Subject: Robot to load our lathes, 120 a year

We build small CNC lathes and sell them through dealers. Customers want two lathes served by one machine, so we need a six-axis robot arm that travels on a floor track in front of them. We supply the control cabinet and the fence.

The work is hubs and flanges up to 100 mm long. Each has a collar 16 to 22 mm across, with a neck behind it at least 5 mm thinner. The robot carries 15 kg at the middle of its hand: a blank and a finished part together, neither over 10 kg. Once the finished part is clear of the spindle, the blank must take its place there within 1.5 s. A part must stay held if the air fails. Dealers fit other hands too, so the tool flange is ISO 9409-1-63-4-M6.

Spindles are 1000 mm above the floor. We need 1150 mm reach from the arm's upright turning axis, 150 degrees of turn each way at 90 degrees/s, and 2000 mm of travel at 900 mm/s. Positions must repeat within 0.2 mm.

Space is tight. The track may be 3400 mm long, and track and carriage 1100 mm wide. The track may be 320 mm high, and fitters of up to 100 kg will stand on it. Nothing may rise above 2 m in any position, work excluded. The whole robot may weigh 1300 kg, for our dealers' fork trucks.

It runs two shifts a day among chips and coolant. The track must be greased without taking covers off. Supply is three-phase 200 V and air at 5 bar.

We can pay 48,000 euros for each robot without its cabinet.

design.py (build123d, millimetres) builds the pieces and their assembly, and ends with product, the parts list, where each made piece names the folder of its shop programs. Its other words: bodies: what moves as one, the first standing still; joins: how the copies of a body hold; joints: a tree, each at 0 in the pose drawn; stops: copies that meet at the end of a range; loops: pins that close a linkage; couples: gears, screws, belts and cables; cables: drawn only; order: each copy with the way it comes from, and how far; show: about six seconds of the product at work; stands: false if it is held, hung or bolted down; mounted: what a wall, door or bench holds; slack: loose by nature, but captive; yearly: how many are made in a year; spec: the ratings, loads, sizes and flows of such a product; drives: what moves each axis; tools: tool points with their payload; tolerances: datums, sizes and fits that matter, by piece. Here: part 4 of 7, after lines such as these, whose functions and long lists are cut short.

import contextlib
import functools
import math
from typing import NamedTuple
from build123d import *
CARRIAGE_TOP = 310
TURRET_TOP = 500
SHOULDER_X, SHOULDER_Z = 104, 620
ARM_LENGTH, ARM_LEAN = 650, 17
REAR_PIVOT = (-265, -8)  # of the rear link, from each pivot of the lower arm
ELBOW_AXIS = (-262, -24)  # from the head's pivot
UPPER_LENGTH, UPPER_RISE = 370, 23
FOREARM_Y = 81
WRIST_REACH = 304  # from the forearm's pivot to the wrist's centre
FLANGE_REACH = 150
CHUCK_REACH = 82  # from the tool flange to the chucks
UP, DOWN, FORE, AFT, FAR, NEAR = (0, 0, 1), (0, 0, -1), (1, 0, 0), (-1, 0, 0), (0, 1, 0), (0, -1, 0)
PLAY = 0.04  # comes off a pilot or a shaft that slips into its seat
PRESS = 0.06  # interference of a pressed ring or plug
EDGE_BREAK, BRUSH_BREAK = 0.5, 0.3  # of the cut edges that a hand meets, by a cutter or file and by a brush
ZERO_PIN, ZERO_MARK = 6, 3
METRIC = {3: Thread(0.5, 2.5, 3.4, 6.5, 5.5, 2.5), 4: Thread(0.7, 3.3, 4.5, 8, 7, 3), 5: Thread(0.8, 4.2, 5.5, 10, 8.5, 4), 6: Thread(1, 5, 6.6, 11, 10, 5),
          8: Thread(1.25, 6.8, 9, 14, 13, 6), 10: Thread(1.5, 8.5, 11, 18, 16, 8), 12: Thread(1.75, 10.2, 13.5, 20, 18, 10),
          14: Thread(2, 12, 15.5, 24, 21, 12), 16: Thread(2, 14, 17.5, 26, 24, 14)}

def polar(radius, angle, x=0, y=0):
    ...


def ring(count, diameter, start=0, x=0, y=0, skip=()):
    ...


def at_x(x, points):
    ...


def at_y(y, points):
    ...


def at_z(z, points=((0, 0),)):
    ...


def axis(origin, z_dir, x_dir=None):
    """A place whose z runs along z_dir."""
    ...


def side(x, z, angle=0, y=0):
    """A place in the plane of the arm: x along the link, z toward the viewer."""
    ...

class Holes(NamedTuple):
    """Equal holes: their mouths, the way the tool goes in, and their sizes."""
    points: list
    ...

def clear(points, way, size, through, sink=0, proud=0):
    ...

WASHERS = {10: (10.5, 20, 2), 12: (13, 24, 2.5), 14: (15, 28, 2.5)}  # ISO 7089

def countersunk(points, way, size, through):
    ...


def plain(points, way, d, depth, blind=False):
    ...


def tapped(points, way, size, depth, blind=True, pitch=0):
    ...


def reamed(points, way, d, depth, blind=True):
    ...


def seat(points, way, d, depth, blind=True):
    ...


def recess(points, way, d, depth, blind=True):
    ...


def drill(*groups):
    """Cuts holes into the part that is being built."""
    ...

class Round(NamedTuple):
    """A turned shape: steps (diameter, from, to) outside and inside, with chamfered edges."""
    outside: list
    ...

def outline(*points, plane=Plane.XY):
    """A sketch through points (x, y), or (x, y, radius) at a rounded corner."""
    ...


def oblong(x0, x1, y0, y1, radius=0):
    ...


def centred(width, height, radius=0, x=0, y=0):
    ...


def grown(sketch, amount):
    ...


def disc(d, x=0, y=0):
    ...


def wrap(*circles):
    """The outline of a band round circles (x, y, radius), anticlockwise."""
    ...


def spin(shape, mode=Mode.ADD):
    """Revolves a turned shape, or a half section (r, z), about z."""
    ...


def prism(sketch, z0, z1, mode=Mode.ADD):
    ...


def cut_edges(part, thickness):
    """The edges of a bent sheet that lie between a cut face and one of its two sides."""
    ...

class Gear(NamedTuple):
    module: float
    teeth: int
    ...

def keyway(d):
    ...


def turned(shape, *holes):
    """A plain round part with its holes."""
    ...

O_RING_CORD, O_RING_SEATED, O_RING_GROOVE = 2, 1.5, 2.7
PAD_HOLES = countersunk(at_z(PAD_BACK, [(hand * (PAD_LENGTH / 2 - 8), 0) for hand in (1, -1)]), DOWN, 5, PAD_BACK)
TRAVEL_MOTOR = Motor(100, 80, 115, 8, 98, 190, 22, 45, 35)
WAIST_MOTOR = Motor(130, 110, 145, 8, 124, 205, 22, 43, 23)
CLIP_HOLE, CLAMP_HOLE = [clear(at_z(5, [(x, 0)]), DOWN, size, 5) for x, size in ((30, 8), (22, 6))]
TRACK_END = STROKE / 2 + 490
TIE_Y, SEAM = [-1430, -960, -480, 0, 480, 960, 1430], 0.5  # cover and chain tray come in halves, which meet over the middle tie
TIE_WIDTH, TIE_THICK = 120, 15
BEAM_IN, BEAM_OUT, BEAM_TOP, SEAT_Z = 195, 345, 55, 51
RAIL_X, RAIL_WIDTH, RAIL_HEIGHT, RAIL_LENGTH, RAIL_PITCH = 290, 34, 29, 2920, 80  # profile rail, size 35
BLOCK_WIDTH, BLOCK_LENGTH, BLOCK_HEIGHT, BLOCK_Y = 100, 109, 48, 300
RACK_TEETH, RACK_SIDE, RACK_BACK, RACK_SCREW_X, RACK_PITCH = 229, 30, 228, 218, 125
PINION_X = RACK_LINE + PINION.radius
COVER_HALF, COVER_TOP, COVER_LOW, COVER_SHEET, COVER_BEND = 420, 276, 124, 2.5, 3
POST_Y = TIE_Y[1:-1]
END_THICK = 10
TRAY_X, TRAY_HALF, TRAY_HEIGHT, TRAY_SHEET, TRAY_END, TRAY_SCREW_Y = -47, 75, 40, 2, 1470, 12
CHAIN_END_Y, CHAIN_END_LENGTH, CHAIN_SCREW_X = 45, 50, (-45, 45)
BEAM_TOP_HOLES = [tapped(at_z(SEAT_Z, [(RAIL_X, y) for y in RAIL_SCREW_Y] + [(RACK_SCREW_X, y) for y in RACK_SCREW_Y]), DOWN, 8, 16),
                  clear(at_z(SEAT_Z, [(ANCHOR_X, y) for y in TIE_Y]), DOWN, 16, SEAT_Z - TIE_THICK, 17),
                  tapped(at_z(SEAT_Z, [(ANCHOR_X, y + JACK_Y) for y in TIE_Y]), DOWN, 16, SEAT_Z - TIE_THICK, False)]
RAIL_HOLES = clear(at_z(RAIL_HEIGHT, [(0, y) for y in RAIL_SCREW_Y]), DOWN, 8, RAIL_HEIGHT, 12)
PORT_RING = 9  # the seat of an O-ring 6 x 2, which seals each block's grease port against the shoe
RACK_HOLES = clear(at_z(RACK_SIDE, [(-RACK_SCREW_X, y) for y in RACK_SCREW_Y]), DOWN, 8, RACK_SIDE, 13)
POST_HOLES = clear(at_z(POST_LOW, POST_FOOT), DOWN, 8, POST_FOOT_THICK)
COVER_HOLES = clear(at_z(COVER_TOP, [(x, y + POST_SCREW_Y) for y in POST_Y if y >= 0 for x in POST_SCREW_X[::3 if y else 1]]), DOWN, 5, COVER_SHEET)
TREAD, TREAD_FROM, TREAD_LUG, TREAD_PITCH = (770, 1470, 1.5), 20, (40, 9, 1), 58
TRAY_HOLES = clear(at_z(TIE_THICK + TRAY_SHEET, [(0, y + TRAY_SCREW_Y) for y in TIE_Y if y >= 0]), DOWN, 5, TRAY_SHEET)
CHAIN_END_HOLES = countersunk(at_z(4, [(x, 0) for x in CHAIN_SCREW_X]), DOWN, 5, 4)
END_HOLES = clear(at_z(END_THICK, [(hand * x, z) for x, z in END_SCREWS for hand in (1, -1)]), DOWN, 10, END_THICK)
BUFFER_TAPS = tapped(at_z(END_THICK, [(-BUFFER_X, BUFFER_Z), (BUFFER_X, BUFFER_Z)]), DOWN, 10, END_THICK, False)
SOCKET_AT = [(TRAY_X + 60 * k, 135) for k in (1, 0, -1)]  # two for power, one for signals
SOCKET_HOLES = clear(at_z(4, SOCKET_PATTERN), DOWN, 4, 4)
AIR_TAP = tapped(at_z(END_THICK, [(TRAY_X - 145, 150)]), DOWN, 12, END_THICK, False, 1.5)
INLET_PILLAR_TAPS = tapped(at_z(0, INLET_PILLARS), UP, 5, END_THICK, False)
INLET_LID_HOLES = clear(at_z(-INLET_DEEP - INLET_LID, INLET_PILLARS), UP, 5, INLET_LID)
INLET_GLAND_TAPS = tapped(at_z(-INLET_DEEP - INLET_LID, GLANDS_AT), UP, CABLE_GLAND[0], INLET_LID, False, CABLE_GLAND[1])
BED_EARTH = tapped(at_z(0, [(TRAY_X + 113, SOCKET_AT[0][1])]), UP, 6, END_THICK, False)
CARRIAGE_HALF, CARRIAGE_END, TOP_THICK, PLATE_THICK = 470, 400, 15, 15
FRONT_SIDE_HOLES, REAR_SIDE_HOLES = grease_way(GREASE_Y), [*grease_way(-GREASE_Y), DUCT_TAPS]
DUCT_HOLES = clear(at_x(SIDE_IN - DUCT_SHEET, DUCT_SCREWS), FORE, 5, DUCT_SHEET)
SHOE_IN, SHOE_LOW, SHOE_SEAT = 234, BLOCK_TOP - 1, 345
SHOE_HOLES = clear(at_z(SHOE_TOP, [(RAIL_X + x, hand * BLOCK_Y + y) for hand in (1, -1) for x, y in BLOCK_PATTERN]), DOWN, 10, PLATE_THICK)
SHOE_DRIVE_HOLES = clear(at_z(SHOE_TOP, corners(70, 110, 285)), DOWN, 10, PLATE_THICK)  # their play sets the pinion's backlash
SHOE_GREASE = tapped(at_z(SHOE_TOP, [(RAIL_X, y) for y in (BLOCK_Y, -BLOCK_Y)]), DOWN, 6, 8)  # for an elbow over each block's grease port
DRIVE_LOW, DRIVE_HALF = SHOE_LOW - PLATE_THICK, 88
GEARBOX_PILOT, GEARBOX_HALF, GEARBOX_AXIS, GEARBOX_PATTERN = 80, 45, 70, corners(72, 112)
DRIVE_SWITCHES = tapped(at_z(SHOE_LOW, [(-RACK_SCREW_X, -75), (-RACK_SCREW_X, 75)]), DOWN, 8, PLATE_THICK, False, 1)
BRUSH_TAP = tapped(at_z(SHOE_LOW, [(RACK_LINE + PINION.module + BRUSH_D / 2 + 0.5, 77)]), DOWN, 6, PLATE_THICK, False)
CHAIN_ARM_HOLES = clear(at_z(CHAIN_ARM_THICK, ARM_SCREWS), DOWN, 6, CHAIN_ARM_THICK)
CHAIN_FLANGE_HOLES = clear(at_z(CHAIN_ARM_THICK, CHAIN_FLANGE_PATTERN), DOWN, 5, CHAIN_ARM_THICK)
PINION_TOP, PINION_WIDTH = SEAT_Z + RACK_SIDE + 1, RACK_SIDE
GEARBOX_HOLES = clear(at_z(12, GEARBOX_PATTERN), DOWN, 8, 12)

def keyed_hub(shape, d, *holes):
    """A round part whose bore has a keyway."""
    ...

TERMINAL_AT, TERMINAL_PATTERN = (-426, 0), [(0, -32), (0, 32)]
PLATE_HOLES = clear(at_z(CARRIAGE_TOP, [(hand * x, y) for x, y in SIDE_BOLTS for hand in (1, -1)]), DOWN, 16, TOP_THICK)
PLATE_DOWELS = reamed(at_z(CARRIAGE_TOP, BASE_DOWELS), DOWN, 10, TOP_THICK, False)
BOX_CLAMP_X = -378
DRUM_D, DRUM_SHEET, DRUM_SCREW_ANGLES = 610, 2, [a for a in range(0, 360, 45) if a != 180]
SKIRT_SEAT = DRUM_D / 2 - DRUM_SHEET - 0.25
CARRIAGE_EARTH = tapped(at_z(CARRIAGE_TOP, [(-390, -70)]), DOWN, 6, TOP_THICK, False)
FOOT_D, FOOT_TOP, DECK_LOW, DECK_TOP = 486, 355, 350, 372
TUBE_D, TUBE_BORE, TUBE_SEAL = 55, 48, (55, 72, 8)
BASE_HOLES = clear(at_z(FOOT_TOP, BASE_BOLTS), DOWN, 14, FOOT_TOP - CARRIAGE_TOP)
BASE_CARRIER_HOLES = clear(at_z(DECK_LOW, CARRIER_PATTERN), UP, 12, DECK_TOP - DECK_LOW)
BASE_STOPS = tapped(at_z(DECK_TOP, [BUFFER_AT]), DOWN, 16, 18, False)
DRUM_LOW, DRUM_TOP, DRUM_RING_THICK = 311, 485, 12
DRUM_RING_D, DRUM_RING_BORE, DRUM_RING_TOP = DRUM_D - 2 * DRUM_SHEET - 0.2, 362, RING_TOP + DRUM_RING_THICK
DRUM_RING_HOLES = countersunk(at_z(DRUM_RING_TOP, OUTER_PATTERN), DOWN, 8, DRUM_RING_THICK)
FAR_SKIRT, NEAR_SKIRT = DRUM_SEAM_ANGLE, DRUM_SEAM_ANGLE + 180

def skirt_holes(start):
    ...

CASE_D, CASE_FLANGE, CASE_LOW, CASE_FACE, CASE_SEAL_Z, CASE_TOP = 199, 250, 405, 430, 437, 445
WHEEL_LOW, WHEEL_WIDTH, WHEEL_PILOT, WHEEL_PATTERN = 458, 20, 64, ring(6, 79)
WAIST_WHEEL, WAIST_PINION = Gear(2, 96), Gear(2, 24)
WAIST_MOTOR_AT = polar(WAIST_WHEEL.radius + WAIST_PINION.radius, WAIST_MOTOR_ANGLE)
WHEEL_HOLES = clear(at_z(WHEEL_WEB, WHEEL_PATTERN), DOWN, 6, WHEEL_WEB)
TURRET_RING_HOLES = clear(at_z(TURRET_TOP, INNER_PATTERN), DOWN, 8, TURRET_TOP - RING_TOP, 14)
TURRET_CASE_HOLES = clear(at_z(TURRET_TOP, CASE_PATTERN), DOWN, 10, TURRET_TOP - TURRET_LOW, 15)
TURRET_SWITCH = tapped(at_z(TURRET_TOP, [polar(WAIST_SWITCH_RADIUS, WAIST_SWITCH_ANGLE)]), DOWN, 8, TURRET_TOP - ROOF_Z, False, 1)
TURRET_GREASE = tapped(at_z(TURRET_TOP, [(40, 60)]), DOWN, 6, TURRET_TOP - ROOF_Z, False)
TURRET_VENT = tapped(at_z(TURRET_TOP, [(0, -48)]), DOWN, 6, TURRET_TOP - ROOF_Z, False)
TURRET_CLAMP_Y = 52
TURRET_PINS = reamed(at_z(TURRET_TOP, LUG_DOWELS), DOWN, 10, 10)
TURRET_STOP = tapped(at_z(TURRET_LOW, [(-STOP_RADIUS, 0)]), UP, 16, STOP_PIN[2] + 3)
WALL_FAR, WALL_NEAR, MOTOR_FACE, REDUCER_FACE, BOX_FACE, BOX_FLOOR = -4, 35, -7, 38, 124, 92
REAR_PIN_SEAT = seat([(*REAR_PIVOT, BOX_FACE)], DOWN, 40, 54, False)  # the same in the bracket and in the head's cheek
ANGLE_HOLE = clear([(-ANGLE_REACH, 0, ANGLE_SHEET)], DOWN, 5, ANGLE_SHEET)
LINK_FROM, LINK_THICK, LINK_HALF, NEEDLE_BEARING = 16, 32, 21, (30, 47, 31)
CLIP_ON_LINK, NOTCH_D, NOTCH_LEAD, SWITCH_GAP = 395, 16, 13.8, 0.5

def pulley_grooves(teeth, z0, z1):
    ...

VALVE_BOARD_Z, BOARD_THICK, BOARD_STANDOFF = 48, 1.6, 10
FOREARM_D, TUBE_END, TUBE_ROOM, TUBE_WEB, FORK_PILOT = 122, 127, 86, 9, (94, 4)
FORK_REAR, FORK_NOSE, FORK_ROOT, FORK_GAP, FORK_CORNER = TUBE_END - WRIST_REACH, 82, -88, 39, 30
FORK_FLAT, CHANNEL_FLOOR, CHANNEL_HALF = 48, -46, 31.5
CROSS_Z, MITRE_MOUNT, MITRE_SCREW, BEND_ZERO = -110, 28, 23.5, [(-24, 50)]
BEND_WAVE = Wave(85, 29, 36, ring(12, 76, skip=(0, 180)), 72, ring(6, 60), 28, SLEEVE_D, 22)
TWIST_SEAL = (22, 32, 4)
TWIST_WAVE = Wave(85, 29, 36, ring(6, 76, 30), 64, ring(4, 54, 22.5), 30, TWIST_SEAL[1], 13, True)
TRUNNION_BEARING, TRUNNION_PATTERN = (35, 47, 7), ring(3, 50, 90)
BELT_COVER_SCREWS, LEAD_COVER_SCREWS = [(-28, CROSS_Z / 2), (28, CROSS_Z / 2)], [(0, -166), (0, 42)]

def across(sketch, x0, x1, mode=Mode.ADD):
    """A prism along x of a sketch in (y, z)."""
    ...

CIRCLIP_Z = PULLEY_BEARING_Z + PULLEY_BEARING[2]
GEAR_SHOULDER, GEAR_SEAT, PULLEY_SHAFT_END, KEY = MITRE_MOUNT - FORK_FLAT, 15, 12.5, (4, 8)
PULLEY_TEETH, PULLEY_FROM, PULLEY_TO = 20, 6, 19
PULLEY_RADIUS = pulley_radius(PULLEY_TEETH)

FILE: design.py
def make_pulley(outer=False):
    """One pulley has its flange inside the belt, and the other outside."""
    teeth = (PULLEY_FROM + 1, PULLEY_TO - 1) if outer else (PULLEY_FROM + 1, PULLEY_TO)
    rim = [(2 * PULLEY_RADIUS, *teeth), (36, teeth[1], PULLEY_TO)] if outer else [(36, PULLEY_FROM, teeth[0]), (2 * PULLEY_RADIUS, *teeth)]
    with BuildPart() as part:
        spin(Round([(16, CIRCLIP_Z, rim[0][1]), *rim], [(12, CIRCLIP_Z, PULLEY_SHAFT_END + 0.5), (19, PULLEY_SHAFT_END + 0.5, PULLEY_TO)], 0))
        pulley_grooves(PULLEY_TEETH, *teeth)
        prism(keyway(12), CIRCLIP_Z, PULLEY_TO, Mode.SUBTRACT)
    return part.part


MITRE, MITRE_FACE = Gear(1.5, 20, 0.2), 6
MITRE_TAP = tapped([(-12, 0, -MITRE_SCREW)], FORE, 4, 6.5, False)


def make_mitre_gear():
    """The apex of its cone is at z = 0."""
    cone = MITRE.radius * math.sqrt(2)
    back = Gear(MITRE.module, MITRE.teeth * math.sqrt(2), MITRE.backlash)
    on_cone = lambda rise, share: ((cone + rise) * share / math.sqrt(2), (rise - cone) * share / math.sqrt(2))
    toe = 1 - MITRE_FACE / cone
    flank = [polar(r, 180 / back.teeth - back.half_angle(r)) for r in (back.root + (back.tip + 0.3 - back.root) * k / 4 for k in range(5))]
    gap = [(x - back.radius, y) for x, y in flank] + [(x - back.radius, -y) for x, y in reversed(flank)]
    wires = [Wire.make_polygon([(on_cone(rise, s)[0], y * s, on_cone(rise, s)[1]) for rise, y in gap]) for s in (1.1, toe - 0.1)]
    with BuildPart() as part:
        spin([(6, -MITRE_MOUNT), (12, -MITRE_MOUNT), (12, on_cone(-4, 1)[1]), on_cone(-4, 1), on_cone(MITRE.module, 1), on_cone(MITRE.module, toe), on_cone(-3.5, toe), (6, on_cone(-3.5, toe)[1])])
        with Locations(*[Rot(0, 0, (k + 0.5) * 360 / MITRE.teeth) for k in range(MITRE.teeth)]):
            add(Solid.make_loft(wires, ruled=True), mode=Mode.SUBTRACT)
        prism(keyway(12), -MITRE_MOUNT, 0, Mode.SUBTRACT)
        drill(MITRE_TAP)
    return part.part


GENERATOR_HUB, BEND_CAP = GEAR_SEAT + 0.5, (BEND_WAVE.hollow, 4)


def make_bend_input():
    """The wave generator. An end screw, reached through the trunnion and the reducer's hollow, draws its hub against the shaft's shoulder."""
    start = FORK_GAP - MITRE_MOUNT
    return keyed_hub(Round([(57.9, start, start + 12), (20, start + 12, start + GENERATOR_HUB)], [(12, start, start + GENERATOR_HUB)]), 12)


BELT_COVER_HEIGHT, BELT_COVER_WALL = 23, 3
BELT_COVER_OUTLINE = oblong(-35, 35, CROSS_Z - 35, 35, 34)
BELT_COVER_ROOM = outline(*[(hand * y, z, r) for hand in (1, -1) for y, z, r in [(31, CROSS_Z - 31, 30), (31, CROSS_Z / 2 - 13, 7), (22, CROSS_Z / 2 - 6, 7), (22, CROSS_Z / 2 + 6, 7),
                                                                                (31, CROSS_Z / 2 + 13, 7), (31, 31, 30)][::hand]])
BELT_COVER_HOLES = clear(at_z(BELT_COVER_HEIGHT, BELT_COVER_SCREWS), DOWN, 4, BELT_COVER_HEIGHT, 5)


def make_belt_cover():
    with BuildPart() as part:
        prism(BELT_COVER_OUTLINE, 0, BELT_COVER_HEIGHT)
        chamfer(part.faces().sort_by(Axis.Z)[-1].edges(), 2)
        prism(BELT_COVER_ROOM, 0, BELT_COVER_HEIGHT - BELT_COVER_WALL, Mode.SUBTRACT)
        drill(BELT_COVER_HOLES)
    return part.part


LEAD_COVER_SHEET, LEAD_COVER_ANGLE, LEAD_COVER_ENDS = 1.5, 35, (FORK_REAR + 1, 49)
LEAD_COVER_HOLES = clear(at_x(-FOREARM_D / 2 - LEAD_COVER_SHEET, LEAD_COVER_SCREWS), FORE, 4, LEAD_COVER_SHEET)


def make_lead_cover():
    with BuildPart() as part:
        prism((disc(FOREARM_D + 2 * LEAD_COVER_SHEET) - disc(FOREARM_D)) & outline((0, 0), polar(FOREARM_D, 180 - LEAD_COVER_ANGLE), polar(FOREARM_D, 180 + LEAD_COVER_ANGLE)), *LEAD_COVER_ENDS)
        chamfer(cut_edges(part, LEAD_COVER_SHEET), BRUSH_BREAK)
        drill(LEAD_COVER_HOLES)
    return part.part


# z runs out from the floor of the fork's channel.
BODY_HALF = FORK_GAP - 1
TRUNNION_SHOULDER = CHANNEL_FLOOR + BODY_HALF
# The wrist's lines take the bend in a coil. Its room lies in the wrist body behind the bearing plate, and the trunnion's inner end, open on one side, is its hub.
COIL_D, COIL_FROM, COIL_FLOOR, BAY_FLOOR, COIL_PLATE_D = 82, TRUNNION_BEARING[2] - BODY_HALF, -10, -5, 84
TRUNNION_END, TRUNNION_HUB, TRUNNION_FLOAT = CHANNEL_FLOOR - COIL_FLOOR + 0.5, CHANNEL_FLOOR - COIL_FROM, 0.5

TRUNNION = Round([(TRUNNION_BEARING[0] - 1, TRUNNION_END, TRUNNION_HUB), (TRUNNION_BEARING[0], TRUNNION_HUB, TRUNNION_SHOULDER + TRUNNION_FLOAT),
                  (38.5, TRUNNION_SHOULDER + TRUNNION_FLOAT, TRUNNION_SHOULDER + 2), (TRUNNION_BEARING[0] + 5 - PLAY, TRUNNION_SHOULDER + 2, 0), (60, 0, 3)], [(29, TRUNNION_END, 3)], 0.6)
TRUNNION_HOLES = countersunk(at_z(3, TRUNNION_PATTERN), DOWN, 4, 3)
# The plate's own press fit closes its bore further, so the bearing's seat is light and its clearance is C4
BEARING_PLATE = Round([(COIL_PLATE_D + PRESS, 0, TRUNNION_BEARING[2])], [(TRUNNION_BEARING[1] - PRESS / 3, 0, TRUNNION_BEARING[2])])


def make_trunnion():
    with BuildPart() as part:
        spin(TRUNNION)
        prism(oblong(-20, 20, 0, 20), TRUNNION_END, TRUNNION_HUB - 0.5, Mode.SUBTRACT)
        drill(TRUNNION_HOLES)
    return part.part


def make_bearing_plate():
    return turned(BEARING_PLATE)


BODY_RADIUS, BODY_NECK, BODY_END = 60, 90, 131
BEND_FACE = FORK_GAP - BEND_WAVE.length
TWIST_Z, STATOR_D, SHIELD_Z, BRAKE_Z, BRAKE_END, ENCODER_ROOM, ENCODER_Z, ENCODER_BACK = BODY_END - TWIST_WAVE.case, 64, 55, 61, 73, 44, 46, 49
HOLDER_D, HOLDER_FACE = 68, TWIST_Z - 3
BRAKE_PATTERN, ENCODER_PATTERN, LEAD_X, COLLAR_PATTERN = [(0, -27), (0, 27)], [(0, -17), (0, 17)], -24, ring(4, 102, 45)
BODY_SECTION = [(0, -BODY_RADIUS + 2), (BODY_RADIUS, -BODY_RADIUS + 2, BODY_RADIUS - 8), (BODY_RADIUS, BODY_END - 2), (BODY_RADIUS - 2, BODY_END), (0, BODY_END)]
BODY_BORES = [seat(at_z(BODY_END), DOWN, TWIST_WAVE.d, BODY_END - HOLDER_FACE), seat(at_z(HOLDER_FACE), DOWN, HOLDER_D, HOLDER_FACE - BRAKE_END - 1),
              seat(at_z(BRAKE_END + 1), DOWN, STATOR_D, BRAKE_END + 1 - SHIELD_Z), recess(at_z(SHIELD_Z), DOWN, ENCODER_ROOM, SHIELD_Z - ENCODER_Z)]
BODY_FRONT_HOLES = [tapped(at_z(HOLDER_FACE, TWIST_WAVE.pattern), DOWN, 4, 9), tapped(at_z(SHIELD_Z, BRAKE_PATTERN), DOWN, 4, 10), tapped(at_z(BODY_END, COLLAR_PATTERN), DOWN, 4, 9),
                    recess(at_z(SHIELD_Z, [(-7.5, 0)]), DOWN, 18, SHIELD_Z), recess(at_z(SHIELD_Z, [(LEAD_X + 4, 0)]), DOWN, 17, SHIELD_Z - COIL_D / 2 + 3)]
BODY_FAR_HOLES = [recess(at_x(BODY_HALF, [(0, 0)]), AFT, BEND_WAVE.d + 2, BODY_HALF - BEND_FACE), seat(at_x(BEND_FACE, [(0, 0)]), AFT, BEND_WAVE.spigot, BEND_FACE - BAY_FLOOR, False),
                  reamed(at_x(BODY_HALF, BEND_ZERO), AFT, ZERO_PIN, 8)]
BODY_HOLES = clear(at_x(COIL_FLOOR, BEND_WAVE.output_pattern), FORE, 5, BEND_FACE - COIL_FLOOR, BAY_FLOOR - COIL_FLOOR)
WRIST_EARTH = tapped(at_x(BAY_FLOOR, [(-17.5, 0)]), FORE, 3, BEND_FACE - BAY_FLOOR, False)
BODY_NEAR_HOLES = [seat(at_x(-BODY_HALF, [(0, 0)]), FORE, COIL_PLATE_D, TRUNNION_BEARING[2]), recess(at_x(COIL_FROM, [(0, 0)]), FORE, COIL_D, COIL_FLOOR - COIL_FROM),
                   recess(at_x(COIL_FLOOR, [(0, 0)]), FORE, 44, BAY_FLOOR - COIL_FLOOR), BODY_HOLES]


def coil_bay():
    """From the coil's outer end the lines dive into this bay, and run forward under the coil."""
    with BuildSketch() as sketch:
        Circle(COIL_D / 2)
        add(oblong(-COIL_D, COIL_D, -COIL_D, -8), mode=Mode.INTERSECT)
        fillet([v for v in sketch.vertices() if abs(v.Y + 8) < 0.01], 7)
    return sketch.face()


def make_wrist_body():
    with BuildPart() as part:
        spin(BODY_SECTION)
        for hand in (1, -1):
            across(oblong(-BODY_RADIUS, BODY_RADIUS, -BODY_RADIUS, BODY_NECK), hand * BODY_HALF, hand * BODY_RADIUS, Mode.SUBTRACT)
        across(coil_bay(), COIL_FLOOR - 1, BAY_FLOOR, Mode.SUBTRACT)
        drill(*BODY_BORES, *BODY_FRONT_HOLES, *BODY_FAR_HOLES, *BODY_NEAR_HOLES, WRIST_EARTH)
    return part.part


TWIST_BEARING, TWIST_SHAFT_D, TWIST_SHAFT_BORE, TWIST_FLAT, LEAD_BUSH = (17, 26, 5), 17, 13, 8, (5.6, 8)
END_SHIELD = Round([(STATOR_D - PLAY, SHIELD_Z, BRAKE_Z)], [(23, SHIELD_Z, BRAKE_Z - TWIST_BEARING[2]), (TWIST_BEARING[1], BRAKE_Z - TWIST_BEARING[2], BRAKE_Z)], 0.4)
SHIELD_HOLES = [clear(at_z(BRAKE_Z, BRAKE_PATTERN), DOWN, 4, BRAKE_Z - SHIELD_Z), plain(at_z(BRAKE_Z, [(LEAD_X, 0)]), DOWN, LEAD_BUSH[1], BRAKE_Z - SHIELD_Z),
                tapped(at_z(BRAKE_Z, ENCODER_PATTERN), DOWN, 3, BRAKE_Z - SHIELD_Z, False)]
TWIST_SEAT = TWIST_SHAFT_D + 0.01  # ground to k5
TWIST_SHAFT = Round([(TWIST_SEAT, ENCODER_BACK + 1, BRAKE_Z), (19.5, BRAKE_Z, BRAKE_Z + 4), (TWIST_SHAFT_D - 0.03, BRAKE_Z + 4, TWIST_Z + 22)], [(TWIST_SHAFT_BORE, ENCODER_BACK + 1, TWIST_Z + 22)], 0.4)
# The stator's laminations are bonded into a holder, against a shoulder; its end turns stand clear of brake and reducer. The reducer's screws clamp the holder's flange.
STACK, END_TURN, END_TURN_D = (BRAKE_END + 4.5, TWIST_Z - 4.5), 3, (40, 59)
STATOR_HOLDER = Round([(HOLDER_D - PLAY, BRAKE_END + 2, HOLDER_FACE), (TWIST_WAVE.d - 0.3, HOLDER_FACE, TWIST_Z)], [(STATOR_D - 2, BRAKE_END + 2, STACK[0]), (STATOR_D, STACK[0], TWIST_Z)], 0.4)
HOLDER_HOLES = clear(at_z(TWIST_Z, TWIST_WAVE.pattern), DOWN, 4, TWIST_Z - HOLDER_FACE)
# The brake's disc slides on a square hub, between the armature and the end plate. Two sunk screws hold brake and end shield, which come out with the shaft once the holder is off.
BRAKE_DISC, BRAKE_AIR, BRAKE_HUB, BRAKE_HUB_Z = (38.6, BRAKE_END - 4.5, BRAKE_END - 2.5), 0.1, (21, 4), (BRAKE_Z + 4, BRAKE_END - 0.5)
TWIST_BRAKE_HOLES = clear(at_z(BRAKE_END, BRAKE_PATTERN), DOWN, 4, BRAKE_END - BRAKE_Z, 4.5)
TWIST_ENCODER_HOLES = clear(at_z(ENCODER_BACK, ENCODER_PATTERN), UP, 3, SHIELD_Z - ENCODER_BACK)
# The hose tube stands still in the twist shaft. Its foot shares the encoder's screws, and its other end holds the stem of the hand's rotary union.
FOOT_THICK, STEM_END, STEM_TONGUES = 2, -7, (5, 5)  # tube and stem meet below the tool flange's recess; width and length of the tongues that lock them
HOSE_TUBE = (12, 10, ENCODER_BACK - FOOT_THICK, FLANGE_REACH + STEM_END)
FOOT_OUTLINE = wrap((*ENCODER_PATTERN[0], 4.5), (0, 0, 9), (*ENCODER_PATTERN[1], 4.5), (0, 0, 9)) - disc(HOSE_TUBE[0] + 0.1)
FOOT_HOLES = countersunk(at_z(HOSE_TUBE[2], ENCODER_PATTERN), UP, 3, FOOT_THICK)


def make_end_shield():
    return turned(END_SHIELD, *SHIELD_HOLES)


def make_twist_shaft():
    """A flat drives the brake's hub, the rotor and the wave generator."""
    with BuildPart() as part:
        spin(TWIST_SHAFT)
        prism(oblong(TWIST_FLAT, TWIST_SHAFT_D, -TWIST_SHAFT_D, TWIST_SHAFT_D), *TWIST_SHAFT.outside[-1][1:], Mode.SUBTRACT)
    return part.part


TWIST_HUB_BORE = disc(TWIST_SHAFT_D) & oblong(-TWIST_SHAFT_D, TWIST_FLAT + 0.02, -TWIST_SHAFT_D, TWIST_SHAFT_D)


def make_twist_rotor():
    with BuildPart() as part:
        prism(disc(36) - TWIST_HUB_BORE, 0, STACK[1] - STACK[0])
    return part.part


def make_twist_input():
    """The wave generator on the unit's own hollow shaft, which runs in a seal at each end."""
    floor, end = TWIST_WAVE.floor - 0.1, TWIST_WAVE.floor + TWIST_SEAL[2] - 0.3
    with BuildPart() as part:
        spin(Round([(TWIST_SEAL[0], 0, 4.1), (57.9, 4.1, 17), (38, 17, floor), (TWIST_SEAL[0], floor, end)]))
        prism(TWIST_HUB_BORE, 0, end, Mode.SUBTRACT)
    return part.part


def make_twist_stator():
    (low, high), (bore, d) = STACK, END_TURN_D
    return turned(Round([(d, low - END_TURN, low), (STATOR_D - PLAY, low, high), (d, high, high + END_TURN)], [(bore, low - END_TURN, low), (37, low, high), (bore, high, high + END_TURN)], 0.3))


def make_stator_holder():
    return turned(STATOR_HOLDER, HOLDER_HOLES)


def make_twist_brake():
    """It is drawn released."""
    d, low, high = BRAKE_DISC
    room = [(24, BRAKE_Z, BRAKE_Z + 3.8), (29, BRAKE_Z + 3.8, low - BRAKE_AIR), (d + 0.6, low - BRAKE_AIR, high + BRAKE_AIR), (29, high + BRAKE_AIR, BRAKE_END)]
    return turned(Round([(STATOR_D - 0.2, BRAKE_Z, BRAKE_END)], room, 0.3), TWIST_BRAKE_HOLES, plain(at_z(BRAKE_END, [(LEAD_X, 0)]), DOWN, 7, BRAKE_END - BRAKE_Z))


def make_twist_brake_hub():
    with BuildPart() as part:
        prism(centred(BRAKE_HUB[0], *BRAKE_HUB) - TWIST_HUB_BORE, *BRAKE_HUB_Z)
    return part.part


def make_twist_brake_disc():
    with BuildPart() as part:
        prism(disc(BRAKE_DISC[0]) - grown(centred(BRAKE_HUB[0], *BRAKE_HUB), 0.03), *BRAKE_DISC[1:])
    return part.part


def make_twist_encoder():
    return turned(Round([(42, ENCODER_BACK, SHIELD_Z)], [(25.4, ENCODER_BACK, SHIELD_Z)], 0.3), TWIST_ENCODER_HOLES)


def make_hose_tube():
    """Two notches in its front end take the tongues of the union's stem."""
    d, bore, *ends = HOSE_TUBE
    width, deep = STEM_TONGUES
    with BuildPart() as part:
        spin(Round([(d, *ends)], [(bore, *ends)], 0))
        prism(centred(2 * d, width), ends[1] - deep - 0.5, ends[1], Mode.SUBTRACT)
    return part.part


def make_tube_foot():
    with BuildPart() as part:
        prism(FOOT_OUTLINE, HOSE_TUBE[2], ENCODER_BACK)
        drill(FOOT_HOLES)
    return part.part


COLLAR_OUTLINE, COLLAR_THICK = disc(2 * BODY_RADIUS - 5) - disc(TWIST_WAVE.output + 1) - disc(ZERO_MARK, 44), 3
COLLAR_HOLES = countersunk(at_z(BODY_END + COLLAR_THICK, COLLAR_PATTERN), DOWN, 4, COLLAR_THICK)


def make_wrist_collar():
    with BuildPart() as part:
        prism(COLLAR_OUTLINE, BODY_END, BODY_END + COLLAR_THICK)
        drill(COLLAR_HOLES)
    return part.part


# ISO 9409-1-63-4-M6
FLANGE_D, FLANGE_RECESS, FLANGE_PATTERN, FLANGE_PIN, FLANGE_Z = 80, (40, 6), ring(4, 63, 45), [(31.5, 0)], TWIST_Z + TWIST_WAVE.length
TOOL_FLANGE = Round([(FLANGE_D, FLANGE_Z, FLANGE_REACH)], [(TWIST_WAVE.spigot, FLANGE_Z, FLANGE_Z + 3.5), (TWIST_WAVE.hollow, FLANGE_Z + 3.5, FLANGE_REACH - FLANGE_RECESS[1]),
                                                          (FLANGE_RECESS[0], FLANGE_REACH - FLANGE_RECESS[1], FLANGE_REACH)], 0.6)
FLANGE_HOLES = clear(at_z(FLANGE_REACH, TWIST_WAVE.output_pattern), DOWN, 5, FLANGE_REACH - FLANGE_Z, 7)
FLANGE_TOOL_HOLES = [tapped(at_z(FLANGE_REACH, FLANGE_PATTERN), DOWN, 6, FLANGE_REACH - FLANGE_Z, False), reamed(at_z(FLANGE_REACH, FLANGE_PIN), DOWN, 6, 7)]
FLANGE_MARK = plain([(FLANGE_D / 2, 0, FLANGE_Z + 3)], AFT, ZERO_MARK, 1, True)


def make_tool_flange():
    return turned(TOOL_FLANGE, FLANGE_HOLES, *FLANGE_TOOL_HOLES, FLANGE_MARK)


# The hand: z runs from the tool flange.
HAND_HALF, HAND_HEIGHT, HAND_LENGTH, HAND_LID = 42, 46, 135, 3
HAND_OUTLINE = oblong(-HAND_HALF, HAND_HALF, -HAND_HEIGHT, HAND_HEIGHT, 3)
CHUCK_D, CHUCK_HEIGHT, CHUCK_PATTERN, JAW_ANGLES = 80, 40, ring(3, 62, 90), (30, 150, 270)
CHUCK_PILOT, CHUCK_PIN, CHUCK_PORTS, PORT_LENGTH = (50, 12), -33, (-7, 0, 7), 8
UNION_D, UNION_END = 32, 64
HAND_LID_PATTERN = [(0, -30), (0, 30)]
HAND_HOLES = Holes(at_z(HAND_LENGTH, FLANGE_PATTERN), DOWN, METRIC[6].clearance, HAND_LENGTH, "drill", False, HAND_LENGTH - 20, 16)
HAND_LID_TAPS = tapped(at_z(HAND_LENGTH, HAND_LID_PATTERN), DOWN, 4, 9)
HAND_REAR_HOLES = [recess(at_z(-4), UP, 20, CHUCK_REACH + 4), seat(at_z(-4), UP, UNION_D, UNION_END + 5), reamed(at_z(0, FLANGE_PIN), UP, 6, 8)]
HAND_CROSS_BORE = plain([(0, HAND_HEIGHT, CHUCK_REACH)], NEAR, 24, 2 * HAND_HEIGHT)
HAND_CHUCK_TAPS = [tapped(at_y(hand * HAND_HEIGHT, [(x, CHUCK_REACH + z) for x, z in CHUCK_PATTERN]), (0, -hand, 0), 6, 12) for hand in (1, -1)]
HAND_CHUCK_SEATS = [seat([(0, hand * HAND_HEIGHT, CHUCK_REACH)], (0, -hand, 0), CHUCK_PILOT[0], CHUCK_PILOT[1] + 0.5) for hand in (1, -1)]
HAND_CHUCK_PINS = [reamed([(0, hand * HAND_HEIGHT, CHUCK_REACH + CHUCK_PIN)], (0, -hand, 0), 6, 7) for hand in (1, -1)]
UNION_TAP = tapped([(HAND_HALF, 0, 30)], AFT, 6, HAND_HALF - UNION_D / 2, False)
HAND_LID_HOLES = countersunk(at_z(HAND_LID, HAND_LID_PATTERN), DOWN, 4, HAND_LID)


def make_hand_block():
    with BuildPart() as part:
        prism(HAND_OUTLINE, 0, HAND_LENGTH)
        spin(Round([(FLANGE_RECESS[0] - PLAY, -4, 0)], edge=0))
        chamfer(part.faces().sort_by(Axis.Z)[0].edges(), 0.6)
        drill(HAND_HOLES, HAND_LID_TAPS, *HAND_REAR_HOLES, HAND_CROSS_BORE, *HAND_CHUCK_SEATS, *HAND_CHUCK_TAPS, *HAND_CHUCK_PINS, UNION_TAP)
    return part.part


def make_union_stem():
    """Its neck reaches through the flange's recess, and two tongues lock it into the hose tube."""
    d, bore = HOSE_TUBE[:2]
    width, deep = STEM_TONGUES
    end = STEM_END - deep
    with BuildPart() as part:
        spin(Round([(d, end, 1), (24, 1, 13), (16, 13, 18), (22, 18, UNION_END - 6)], [(bore, end, STEM_END), (0, STEM_END, UNION_END - 6)]))
        for hand in (1, -1):
            prism(centred(2 * d, d, 0, 0, hand * (width - PLAY + d) / 2), end, STEM_END, Mode.SUBTRACT)
    return part.part


def make_union_body():
    start, floor = 14, UNION_END - 5.9
    return turned(Round([(UNION_D - PLAY, start, UNION_END)], [(16.1, start, 17.9), (22.1, 17.9, floor), (0, floor, UNION_END)]))


def make_hand_lid():
    with BuildPart() as part:
        prism(HAND_OUTLINE, 0, HAND_LID)
        drill(HAND_LID_HOLES)
    return part.part


JAW_FROM, JAW_TO, JAW_TOP, JAW_TRAVEL, JAW_SCREWS = 12, 40, CHUCK_HEIGHT + 2, (-2, 4), [(26, 0), (36, 0)]
CHUCK_HOLES = clear(at_z(CHUCK_HEIGHT, CHUCK_PATTERN), DOWN, 6, CHUCK_HEIGHT, 10)
CENTRING_SLEEVE = (4.2, 5.98, 4)
JAW_TAPS = tapped(at_z(JAW_TOP, JAW_SCREWS), DOWN, 4, 10)._replace(sink=CENTRING_SLEEVE[2] / 2, sink_d=6)
# The fingers are changed with the work. These take it by a collar of 16 to 22, and their claws close behind it
FINGER_HALF, FINGER_FACE, FINGER_TIP, TOOTH_PITCH, TOOTH_DEPTH, CLAW = 8, 7.5, 44, 3, 1.3, (2, 5)
GRIP_FACE, CLAW_FROM = FINGER_FACE + CLAW[0], FINGER_TIP - CLAW[1]
FINGER_CORNERS = [(FINGER_FACE, 0), (JAW_TO + 2, 0), (JAW_TO + 2, 17), (19, 17, 6.5), (19, FINGER_TIP - 4), (15, FINGER_TIP), (FINGER_FACE + 2, FINGER_TIP), (FINGER_FACE, FINGER_TIP - 2)]
FINGER_GROOVES = range(4, CLAW_FROM - 3, TOOTH_PITCH)
FINGER_HOLES = clear(at_z(17, JAW_SCREWS), DOWN, 4, 17, 5.5, 6)
FINGER_SEATS = reamed(at_z(0, JAW_SCREWS), UP, JAW_TAPS.sink_d, 3)


def jaw_slide(play=0):
    """A T slide; the wedge of the piston holds its lug, and gives it its travel."""
    across(outline(*[(hand * (y + play), z) for hand in (1, -1) for y, z in [(9, 28 - play), (9, 34 + play), (6, 34 + play), (6, JAW_TOP)][::hand]]),
           JAW_FROM + (JAW_TRAVEL[0] if play else 0), JAW_TO + 20 * play)
    lug = JAW_TRAVEL if play else (0, 0)
    prism(oblong(14 + lug[0], 22 + lug[1], -4 - play, 4 + play), 22 - play, 28)


def make_chuck_body():
    """A piston of 52 with a stroke of 10 lies under the jaws. Its pilot holds the spring, and carries two push-in air fittings and the sensor's socket.
    Air at 5 bar (1060 N) and the spring (380 N) close the jaws through wedges of 10 to 6, which lose a quarter: 1800 N in all. Air opens them with 980 N against 480."""
    with BuildPart() as room:
        jaw_slide(0.04)
    with BuildPart() as part:
        spin(Round([(CHUCK_PILOT[0] - PLAY, -CHUCK_PILOT[1], 0), (CHUCK_D, 0, CHUCK_HEIGHT)], edge=1.5))
        prism(Sketch([disc(6, x) for x in CHUCK_PORTS]), -CHUCK_PILOT[1] - PORT_LENGTH, 0)
        with Locations(*[Rot(0, 0, a) for a in JAW_ANGLES]):
            add(room.part, mode=Mode.SUBTRACT)
        drill(CHUCK_HOLES, reamed([(0, CHUCK_PIN, 0)], UP, 6, 6))
    return part.part


def make_chuck_jaw():
    with BuildPart() as part:
        jaw_slide()
        drill(JAW_TAPS)
    return part.part


def make_finger():
    with BuildPart() as part:
        extrude(outline(*FINGER_CORNERS, plane=Plane.XZ), FINGER_HALF, both=True)
        prism(oblong(0, GRIP_FACE, -FINGER_HALF, FINGER_HALF), 0, CLAW_FROM, Mode.SUBTRACT)
        with BuildSketch(Plane.XZ):
            with Locations(*[(GRIP_FACE, z) for z in FINGER_GROOVES]):
                RegularPolygon(TOOTH_DEPTH, 4)
        extrude(amount=FINGER_HALF, both=True, mode=Mode.SUBTRACT)
        drill(FINGER_HOLES, FINGER_SEATS)
    return part.part


# The build: where each copy lies, the body that it moves with, and the order in which it goes in.
# Motor flanges, reducer outputs, caps and covers go on with flange sealant; that, the grease and the drawing in of the cables before each cover are left out

HEAD_AT = polar(ARM_LENGTH, 90 + ARM_LEAN, SHOULDER_X, SHOULDER_Z)
ELBOW_AT = (HEAD_AT[0] + ELBOW_AXIS[0], HEAD_AT[1] + ELBOW_AXIS[1])
FOREARM_AT = polar(UPPER_LENGTH, UPPER_RISE, *ELBOW_AT)
WORLD, FLIP, TURN_OVER, HALF_TURN = Location(), Rot(180, 0, 0), Rot(0, 180, 0), Rot(0, 0, 180)
SHOULDER, ARM = side(SHOULDER_X, SHOULDER_Z), side(SHOULDER_X, SHOULDER_Z, 90 + ARM_LEAN)
HEAD, ELBOW, UPPER, FOREARM = side(*HEAD_AT), side(*ELBOW_AT), side(*ELBOW_AT, UPPER_RISE), side(*FOREARM_AT)
ROLL = axis((FOREARM_AT[0], FOREARM_Y, FOREARM_AT[1]), FORE, FAR)
WRIST = ROLL * Pos(0, 0, WRIST_REACH)
HAND = WRIST * Pos(0, 0, FLANGE_REACH)

PLACES, BODIES, JOINS, STEPS = {}, {"bed": []}, [], [[]]


def lift(z):
    return Pos(0, 0, z)


def turn(angle):
    return Rot(0, 0, angle)


def z_of(place):
    return [round(c, 6) for c in Plane(place).z_dir]


def fit(name, body, *places):
    """Adds copies of a piece to a body, and gives their names."""
    there = PLACES.setdefault(name, [])
    names = [f"{name}-{len(there) + k + 1}" for k in range(len(places))]
    there += places
    BODIES.setdefault(body, []).extend(names)
    return names


def step(names, way, travel):
    STEPS[-1].append({"put": names, "from": list(way), "travel": travel})
    return names


def put(name, body, places, way, travel, join=None):
    names = step(fit(name, body, *(places if isinstance(places, list) else [places])), way, travel)
    if join:
        JOINS.extend([n, *join] for n in names)
    return names


def set_in(name, body, frame, holes, travel, join=None, inward=0):
    """A copy at the mouth of each of these holes."""
    places = [frame * p for p in holes.places(inward)]
    return put(name, body, places, z_of(places[0]), travel, join)


def screws(size, body, frame, holes, standard="Cap screw", lock="thread lock"):
    """Cap screws are of class 12.9 and the others of 10.9; all come with a locking patch."""
    length = int(size.split("x")[1])
    return set_in(f"{standard} {size}, {lock}", body, frame, holes, length + 25 + holes.sink, inward=holes.sink)


def washered_screws(size, body, frame, holes):
    d = int(size[1:].split("x")[0])
    set_in(f"Hard washer {d}", body, frame, holes, 30, inward=holes.sink)
    screws(size, body, frame, holes._replace(sink=holes.sink - WASHERS[d][2]))


def earth_screw(size, body, frame, hole):
    """It clamps a toothed ring terminal to bare metal, and holds nothing else."""
    set_in(f"Earth terminal {hole.d}", body, frame, hole, 20)
    screws(size, body, frame, hole._replace(sink=-1))


def stop_pads(body, frame, stops):
    for x in stops.along:
        pad = frame * axis((x, stops.floor, stops.middle), FAR, FORE)
        put(stops.pad, body, pad, z_of(pad), 30)
        screws("M5x10", body, pad, PAD_HOLES, "Countersunk screw")


def o_ring(pilot, body, place, way):
    put(f"O-ring {pilot - 2 * O_RING_SEATED:g}", body, place, way, 20)


def dowels(d, length, body, frame, holes, host):
    """They are pressed to the floor of their holes. The second of a pair is a diamond pin, set in retaining compound."""
    first, *second = holes.places(holes.depth)
    put(f"Dowel {d}x{length}", body, frame * first, z_of(frame * first), length + 5, (host, "press"))
    for place in second:
        place = frame * axis(place.position, z_of(place), place.position - first.position)
        put(f"Diamond pin {d}x{length}", body, place, z_of(place), length + 5, (host, "glue"))


def clocking_pin(size, body, frame, hole, toward, host):
    """A diamond pin in retaining compound; its round partner is a pilot."""
    place = frame * axis(hole.places(hole.depth)[0].position, -Vector(hole.way), toward)
    put(f"Diamond pin {size}", body, place, z_of(place), 25, (host, "glue"))


def bearing(name, inner, outer, place, way, travel, seat_in=None):
    """Its inner ring turns with one body and its outer ring with another."""
    rings = step(fit(f"{name} inner ring", inner, place) + fit(f"{name} outer ring", outer, place), way, travel)
    if seat_in:
        JOINS.append([rings[1], seat_in, "press"])
    return rings


@contextlib.contextmanager
def aside(name, way, travel, beyond=None):
    """What is built aside, and goes in as one. beyond: the move that brings it to the start of that way."""
    STEPS.append([])
    yield
    steps = STEPS.pop()
    way_in = {"path": [[travel * c for c in way], list(beyond)]} if beyond else {"from": list(way), "travel": travel}
    STEPS[-1] += [{"group": name, "steps": steps}, {"put": [f"@{name}"], **way_in}]


def servo(name, body, rotor, frame, phase=0):
    return [*fit(f"{name} stator", body, frame), *fit(f"{name} brake", body, frame), *fit(f"{name} encoder", body, frame), *fit(f"{name} rotor", rotor, frame * turn(phase))]


def geared_servo(name, body, frame, gear, reducer, travel):
    """The reducer's input gear is screwed to the motor's shaft, and goes in with it."""
    rotor = f"{name.lower()} rotor"
    with aside(f"{name.lower()} motor", FAR, travel):
        step(servo(name, body, rotor, frame), FAR, 20)
        put(f"{name} reducer input", rotor, gear, NEAR, 60)
        screws("M6x25", rotor, gear, reducer.draw_hole)


def end_screw(size, body, place):
    """A washer and a screw hold a gear on its shaft; z points away from the gear."""
    name, (thick, screw) = f"End washer {size}", {4: (2, "M4x10"), 6: (4, "M6x16"), 10: (5, "M10x25")}[size]
    put(name, body, place, z_of(place), 20)
    screws(screw, body, place, plain(at_z(thick), DOWN, size, thick))


def rear_pin(body, frame, host):
    pin = frame * Pos(*REAR_PIVOT, BOX_FACE)
    put("Rear link pin", body, pin, NEAR, 70, (host, "press"))
    end_screw(10, body, pin * lift(-REAR_PIN_SEAT.depth) * FLIP)


def switch(name, nut, body, frame, holes, face, looks=1):
    """Its face is set to a height, and a nut on the holes' mouth locks it."""
    put(name, body, [frame * Pos(x, y, face) * (WORLD if looks > 0 else FLIP) for x, y, _ in holes.points], z_of(frame), 60)
    set_in(nut, body, frame, holes, 45)


def link_switch(body, frame, holes):
    switch("Link switch", "Link switch nut", body, frame, holes[0], holes[0].points[0][2] + LINK_FROM - SWITCH_GAP, -1)


# The track and the carriage
HALVES = [WORLD, HALF_TURN]
ties = put("Tie", "bed", [Pos(0, y, 0) for y in TIE_Y], UP, 20)
for beam in put("Beam", "bed", HALVES, UP, 60):
    JOINS += [[beam, tie, "weld"] for tie in ties]
for half in HALVES:
    screws("M16x50", "bed", half, BEAM_TOP_HOLES[2]._replace(sink=1), "Set screw")
for hand in (1, -1):
    rail = Pos(hand * RAIL_X, 0, SEAT_Z)
    put("Rail", "bed", rail, UP, 40)
    screws("M8x30", "bed", rail, RAIL_HOLES)
    for y in (BLOCK_Y, -BLOCK_Y):
        put("Rail block", "carriage", rail * Pos(0, y, 0), (0, y / BLOCK_Y, 0), RAIL_LENGTH / 2)
        o_ring(PORT_RING, "carriage", rail * Pos(0, y, BLOCK_HEIGHT - O_RING_SEATED / 2), UP)
put("Rack", "bed", lift(SEAT_Z), UP, 40)
screws("M8x30", "bed", lift(SEAT_Z), RACK_HOLES)
set_in("Rack plug", "bed", lift(SEAT_Z), RACK_HOLES, 20, ("Rack-1", "press"))
for half in HALVES:
    put("Chain tray", "bed", Pos(TRAY_X, 0, 0) * half, UP, 80)
    screws("M5x8", "bed", Pos(TRAY_X, 0, 0) * half, TRAY_HOLES, "Button screw")
CHAIN_END = Pos(TRAY_X, -CHAIN_END_Y, TIE_THICK + TRAY_SHEET)
put("Energy chain end", "bed", CHAIN_END, UP, 60)
screws("M5x16", "bed", CHAIN_END, CHAIN_END_HOLES, "Countersunk screw")

GEARBOX = Pos(PINION_X, 0, SHOE_LOW)
TRAVEL_SERVO = GEARBOX * axis((0, GEARBOX_HALF + 2, GEARBOX_AXIS), FAR, DOWN)
CHAIN_ARM = side(0, 0, y=-DRIVE_HALF)
for name, frame, holes in (("front", WORLD, FRONT_SIDE_HOLES), ("rear", HALF_TURN, REAR_SIDE_HOLES)):
    with aside(f"{name} side frame", UP, 300):
        plate, = put(f"{name.title()} side plate", "carriage", frame, UP, 20)
        put("Shoe", "carriage", frame, z_of(frame * Rot(0, -90, 0)), 40, (plate, "weld"))
        set_in("Grease nipple", "carriage", frame, holes[1], 20)
        set_in("Grease distributor", "carriage", frame, holes[2], 20)
        put("Grease elbow", "carriage", [frame * Pos(*at) * turn(180 * (at[1] > 0)) for at in SHOE_GREASE.points], UP, 20)
        if name == "rear":
            put("Cable duct", "carriage", frame, FORE, 30)
            screws("M5x8", "carriage", frame, DUCT_HOLES, "Button screw")
            with aside("travel drive", FORE, 260):
                put("Drive plate", "carriage", WORLD, UP, 20)
                set_in("Switch nut", "carriage", WORLD, DRIVE_SWITCHES, 20)
                put("Grease elbow", "carriage", Pos(*BRUSH_TAP.points[0]), UP, 20)
                step(fit("Gearbox case", "carriage", GEARBOX) + fit("Gearbox output", "travel pinion", GEARBOX) + fit("Gearbox input", "travel rotor", TRAVEL_SERVO), UP, 80)
                screws("M8x25", "carriage", GEARBOX, GEARBOX_HOLES)
                put("Travel pinion", "travel pinion", Pos(PINION_X, 0, PINION_TOP - PINION_WIDTH), DOWN, 50)
                end_screw(6, "travel pinion", Pos(PINION_X, 0, PINION_TOP - PINION_WIDTH) * FLIP)
                step(servo("Travel", "carriage", "travel rotor", TRAVEL_SERVO), FAR, 80)
                screws("M8x25", "carriage", TRAVEL_SERVO, TRAVEL_MOTOR.holes)
                put("Overtravel switch", "carriage", [Pos(x, y, SEAT_Z + RACK_SIDE + 1) for x, y, _ in DRIVE_SWITCHES.points], DOWN, 60)
                put("Chain arm", "carriage", CHAIN_ARM, NEAR, 20)
                screws("M6x16", "carriage", CHAIN_ARM, CHAIN_ARM_HOLES)
                put("Energy chain flange", "carriage", CHAIN_ARM, FAR, 20)
                screws("M5x16", "carriage", CHAIN_ARM, CHAIN_FLANGE_HOLES, lock="nylon patch")
                put("Rack brush", "carriage", BRUSH_TAP.places(PLATE_THICK)[0] * FLIP, DOWN, 20)
            screws("M10x30", "carriage", frame, SHOE_DRIVE_HOLES)
    screws("M10x30", "carriage", frame, SHOE_HOLES)
for k, post in enumerate(Pos(0, y, 0) for y in POST_Y):
    with aside(f"post {k + 1}", UP, 300):
        foot, = put("Post foot", "bed", post, UP, 20)
        put("Post", "bed", post, UP, 20, (foot, "weld"))
    screws("M8x20", "bed", post, POST_HOLES)
INLET = side(0, 0, y=-TRACK_END)
for name, frame in (("Inlet plate", INLET), ("End plate", HALF_TURN * INLET)):
    with aside(name.lower(), z_of(frame), 120):
        put(name, "bed", frame, UP, 20)
        put("Buffer", "bed", [frame * Pos(x, y, 0) * FLIP for x, y, _ in BUFFER_TAPS.points], z_of(frame * FLIP), 20)
        if name == "Inlet plate":
            for socket, at in zip(("Power socket", "Power socket", "Signal socket"), SOCKET_AT):
                put(socket, "bed", frame * Pos(*at, END_THICK), z_of(frame), 30)
                screws("M4x12", "bed", frame * Pos(*at, END_THICK), SOCKET_HOLES)
            set_in("Air inlet", "bed", frame, AIR_TAP, 20)
            earth_screw("M6x10", "bed", frame, BED_EARTH)
            set_in("Inlet pillar", "bed", frame, INLET_PILLAR_TAPS, 20)
            with aside("inlet box", FAR, 90):
                put("Inlet box", "bed", frame, FAR, 20)
                put("Gland plate", "bed", frame, FAR, 20, ("Inlet box-1", "weld"))
                put("Inlet seal", "bed", frame, NEAR, 20, ("Inlet box-1", "glue"))
                set_in("Cable gland", "bed", frame, INLET_GLAND_TAPS, 20)
            screws("M5x16", "bed", frame, INLET_LID_HOLES)
    screws("M10x25", "bed", frame, END_HOLES)
for half in HALVES:
    cover, = put("Track cover", "bed", half, UP, 200)
    put("Tread plate", "bed", half * Pos(0, TREAD_FROM + TREAD[1] / 2, COVER_TOP), UP, 20, (cover, "glue"))
    screws("M5x8", "bed", half, COVER_HOLES, "Button screw")
put("Carriage plate", "carriage", WORLD, UP, 30)
screws("M16x40", "carriage", WORLD, PLATE_HOLES, "Hexagon bolt")
dowels(10, 30, "carriage", WORLD, PLATE_DOWELS, "Carriage plate-1")
put("Plate grommet", "carriage", lift(CARRIAGE_TOP), UP, 30, ("Carriage plate-1", "glue"))
earth_screw("M6x10", "carriage", WORLD, CARRIAGE_EARTH)

for a in DRUM_SCREW_ANGLES:
    put("Hood angle", "carriage", turn(a) * Pos(SKIRT_SEAT, 0, CARRIAGE_TOP), UP, 20)
    screws("M5x12", "carriage", turn(a) * Pos(SKIRT_SEAT, 0, CARRIAGE_TOP), ANGLE_HOLE)

# The waist
with aside("base", UP, 40):
    put("Base", "carriage", WORLD, UP, 20)
    put("Tube seal", "carriage", lift(DECK_TOP - 5 - TUBE_SEAL[2]), UP, 100, ("Base-1", "press"))
    deck_pin, = set_in("Stop pin", "carriage", WORLD, BASE_STOPS, 100)
    put("Stop buffer", "carriage", lift(DECK_TOP), UP, 100, (deck_pin, "press"))
    step(fit("Waist reducer carrier", "carriage", WORLD) + fit("Waist reducer case", "turret", WORLD) + fit("Waist reducer input", "waist wheel", WORLD), UP, 100)
    screws("M12x40", "carriage", WORLD, BASE_CARRIER_HOLES)
    put("Waist wheel", "waist wheel", lift(WHEEL_LOW), UP, 20)
    screws("M6x25", "waist wheel", lift(WHEEL_LOW), WHEEL_HOLES)
screws("M14x60", "carriage", WORLD, BASE_HOLES)
bearing("Waist bearing", "turret", "carriage", WORLD, UP, 60)
put("Drum ring", "carriage", WORLD, UP, 30)
screws("M8x60", "carriage", WORLD, DRUM_RING_HOLES, "Countersunk screw")
put("Waist shim", "turret", lift(CASE_FACE), UP, 80)
o_ring(CASE_D, "turret", lift(CASE_SEAL_Z), UP)
with aside("turret", UP, 150):
    put("Turret plate", "turret", WORLD, UP, 20)
    put("Cable tube", "turret", WORLD, UP, 160, ("Turret plate-1", "press"))
    set_in("Stop pin", "turret", WORLD, TURRET_STOP, 30)
    set_in("Grease nipple", "turret", WORLD, TURRET_GREASE, 20)
    set_in("Grease vent", "turret", WORLD, TURRET_VENT, 20)
    dowels(10, 20, "turret", WORLD, TURRET_PINS, "Turret plate-1")
screws("M8x40", "turret", WORLD, TURRET_RING_HOLES)
screws("M10x75", "turret", WORLD, TURRET_CASE_HOLES)
switch("Overtravel switch", "Switch nut", "turret", WORLD, TURRET_SWITCH, DRUM_RING_TOP + 1)
WAIST_SERVO, SKIRT_PULL = Pos(*WAIST_MOTOR_AT, TURRET_TOP) * turn(90), 180
with aside("waist motor", UP, 80):
    half_tooth = 180 / WAIST_PINION.teeth
    step(servo("Waist", "turret", "waist rotor", WAIST_SERVO, half_tooth), UP, 20)
    pinion = WAIST_SERVO * turn(half_tooth) * lift(-WAIST_MOTOR.reach - 1)
    put("Waist pinion", "waist rotor", pinion, DOWN, 40)
    end_screw(6, "waist rotor", pinion * FLIP)
screws("M8x20", "turret", WAIST_SERVO, WAIST_MOTOR.holes)
for name, start in (("Near skirt", NEAR_SKIRT), ("Far skirt", FAR_SKIRT)):
    STEPS[-1].append({"put": fit(name, "carriage", WORLD), "path": [[*polar(SKIRT_PULL, start + 90), 0], [0, 0, DRUM_TOP - DRUM_LOW]]})
    for holes in skirt_holes(start):
        screws("M5x8", "carriage", WORLD, holes, "Button screw")
for body, clamp in (("carriage", Pos(BOX_CLAMP_X, 0, CARRIAGE_TOP)), ("turret", Pos(0, TURRET_CLAMP_Y, TURRET_TOP) * turn(90))):
    put("Harness clamp", body, clamp, UP, 70)
    screws("M6x12", body, clamp, CLAMP_HOLE, "Button screw")


def mount_board(name, body, frame, pattern):
    put("Board spacer", body, [frame * Pos(x, y, 0) for x, y in pattern], z_of(frame), 20)
    put(name, body, frame * lift(BOARD_STANDOFF), z_of(frame), 30)
    screws("M3x6", body, frame, plain(at_z(BOARD_STANDOFF + BOARD_THICK, pattern), DOWN, 3, 1))


TERMINAL = Pos(*TERMINAL_AT, CARRIAGE_TOP)
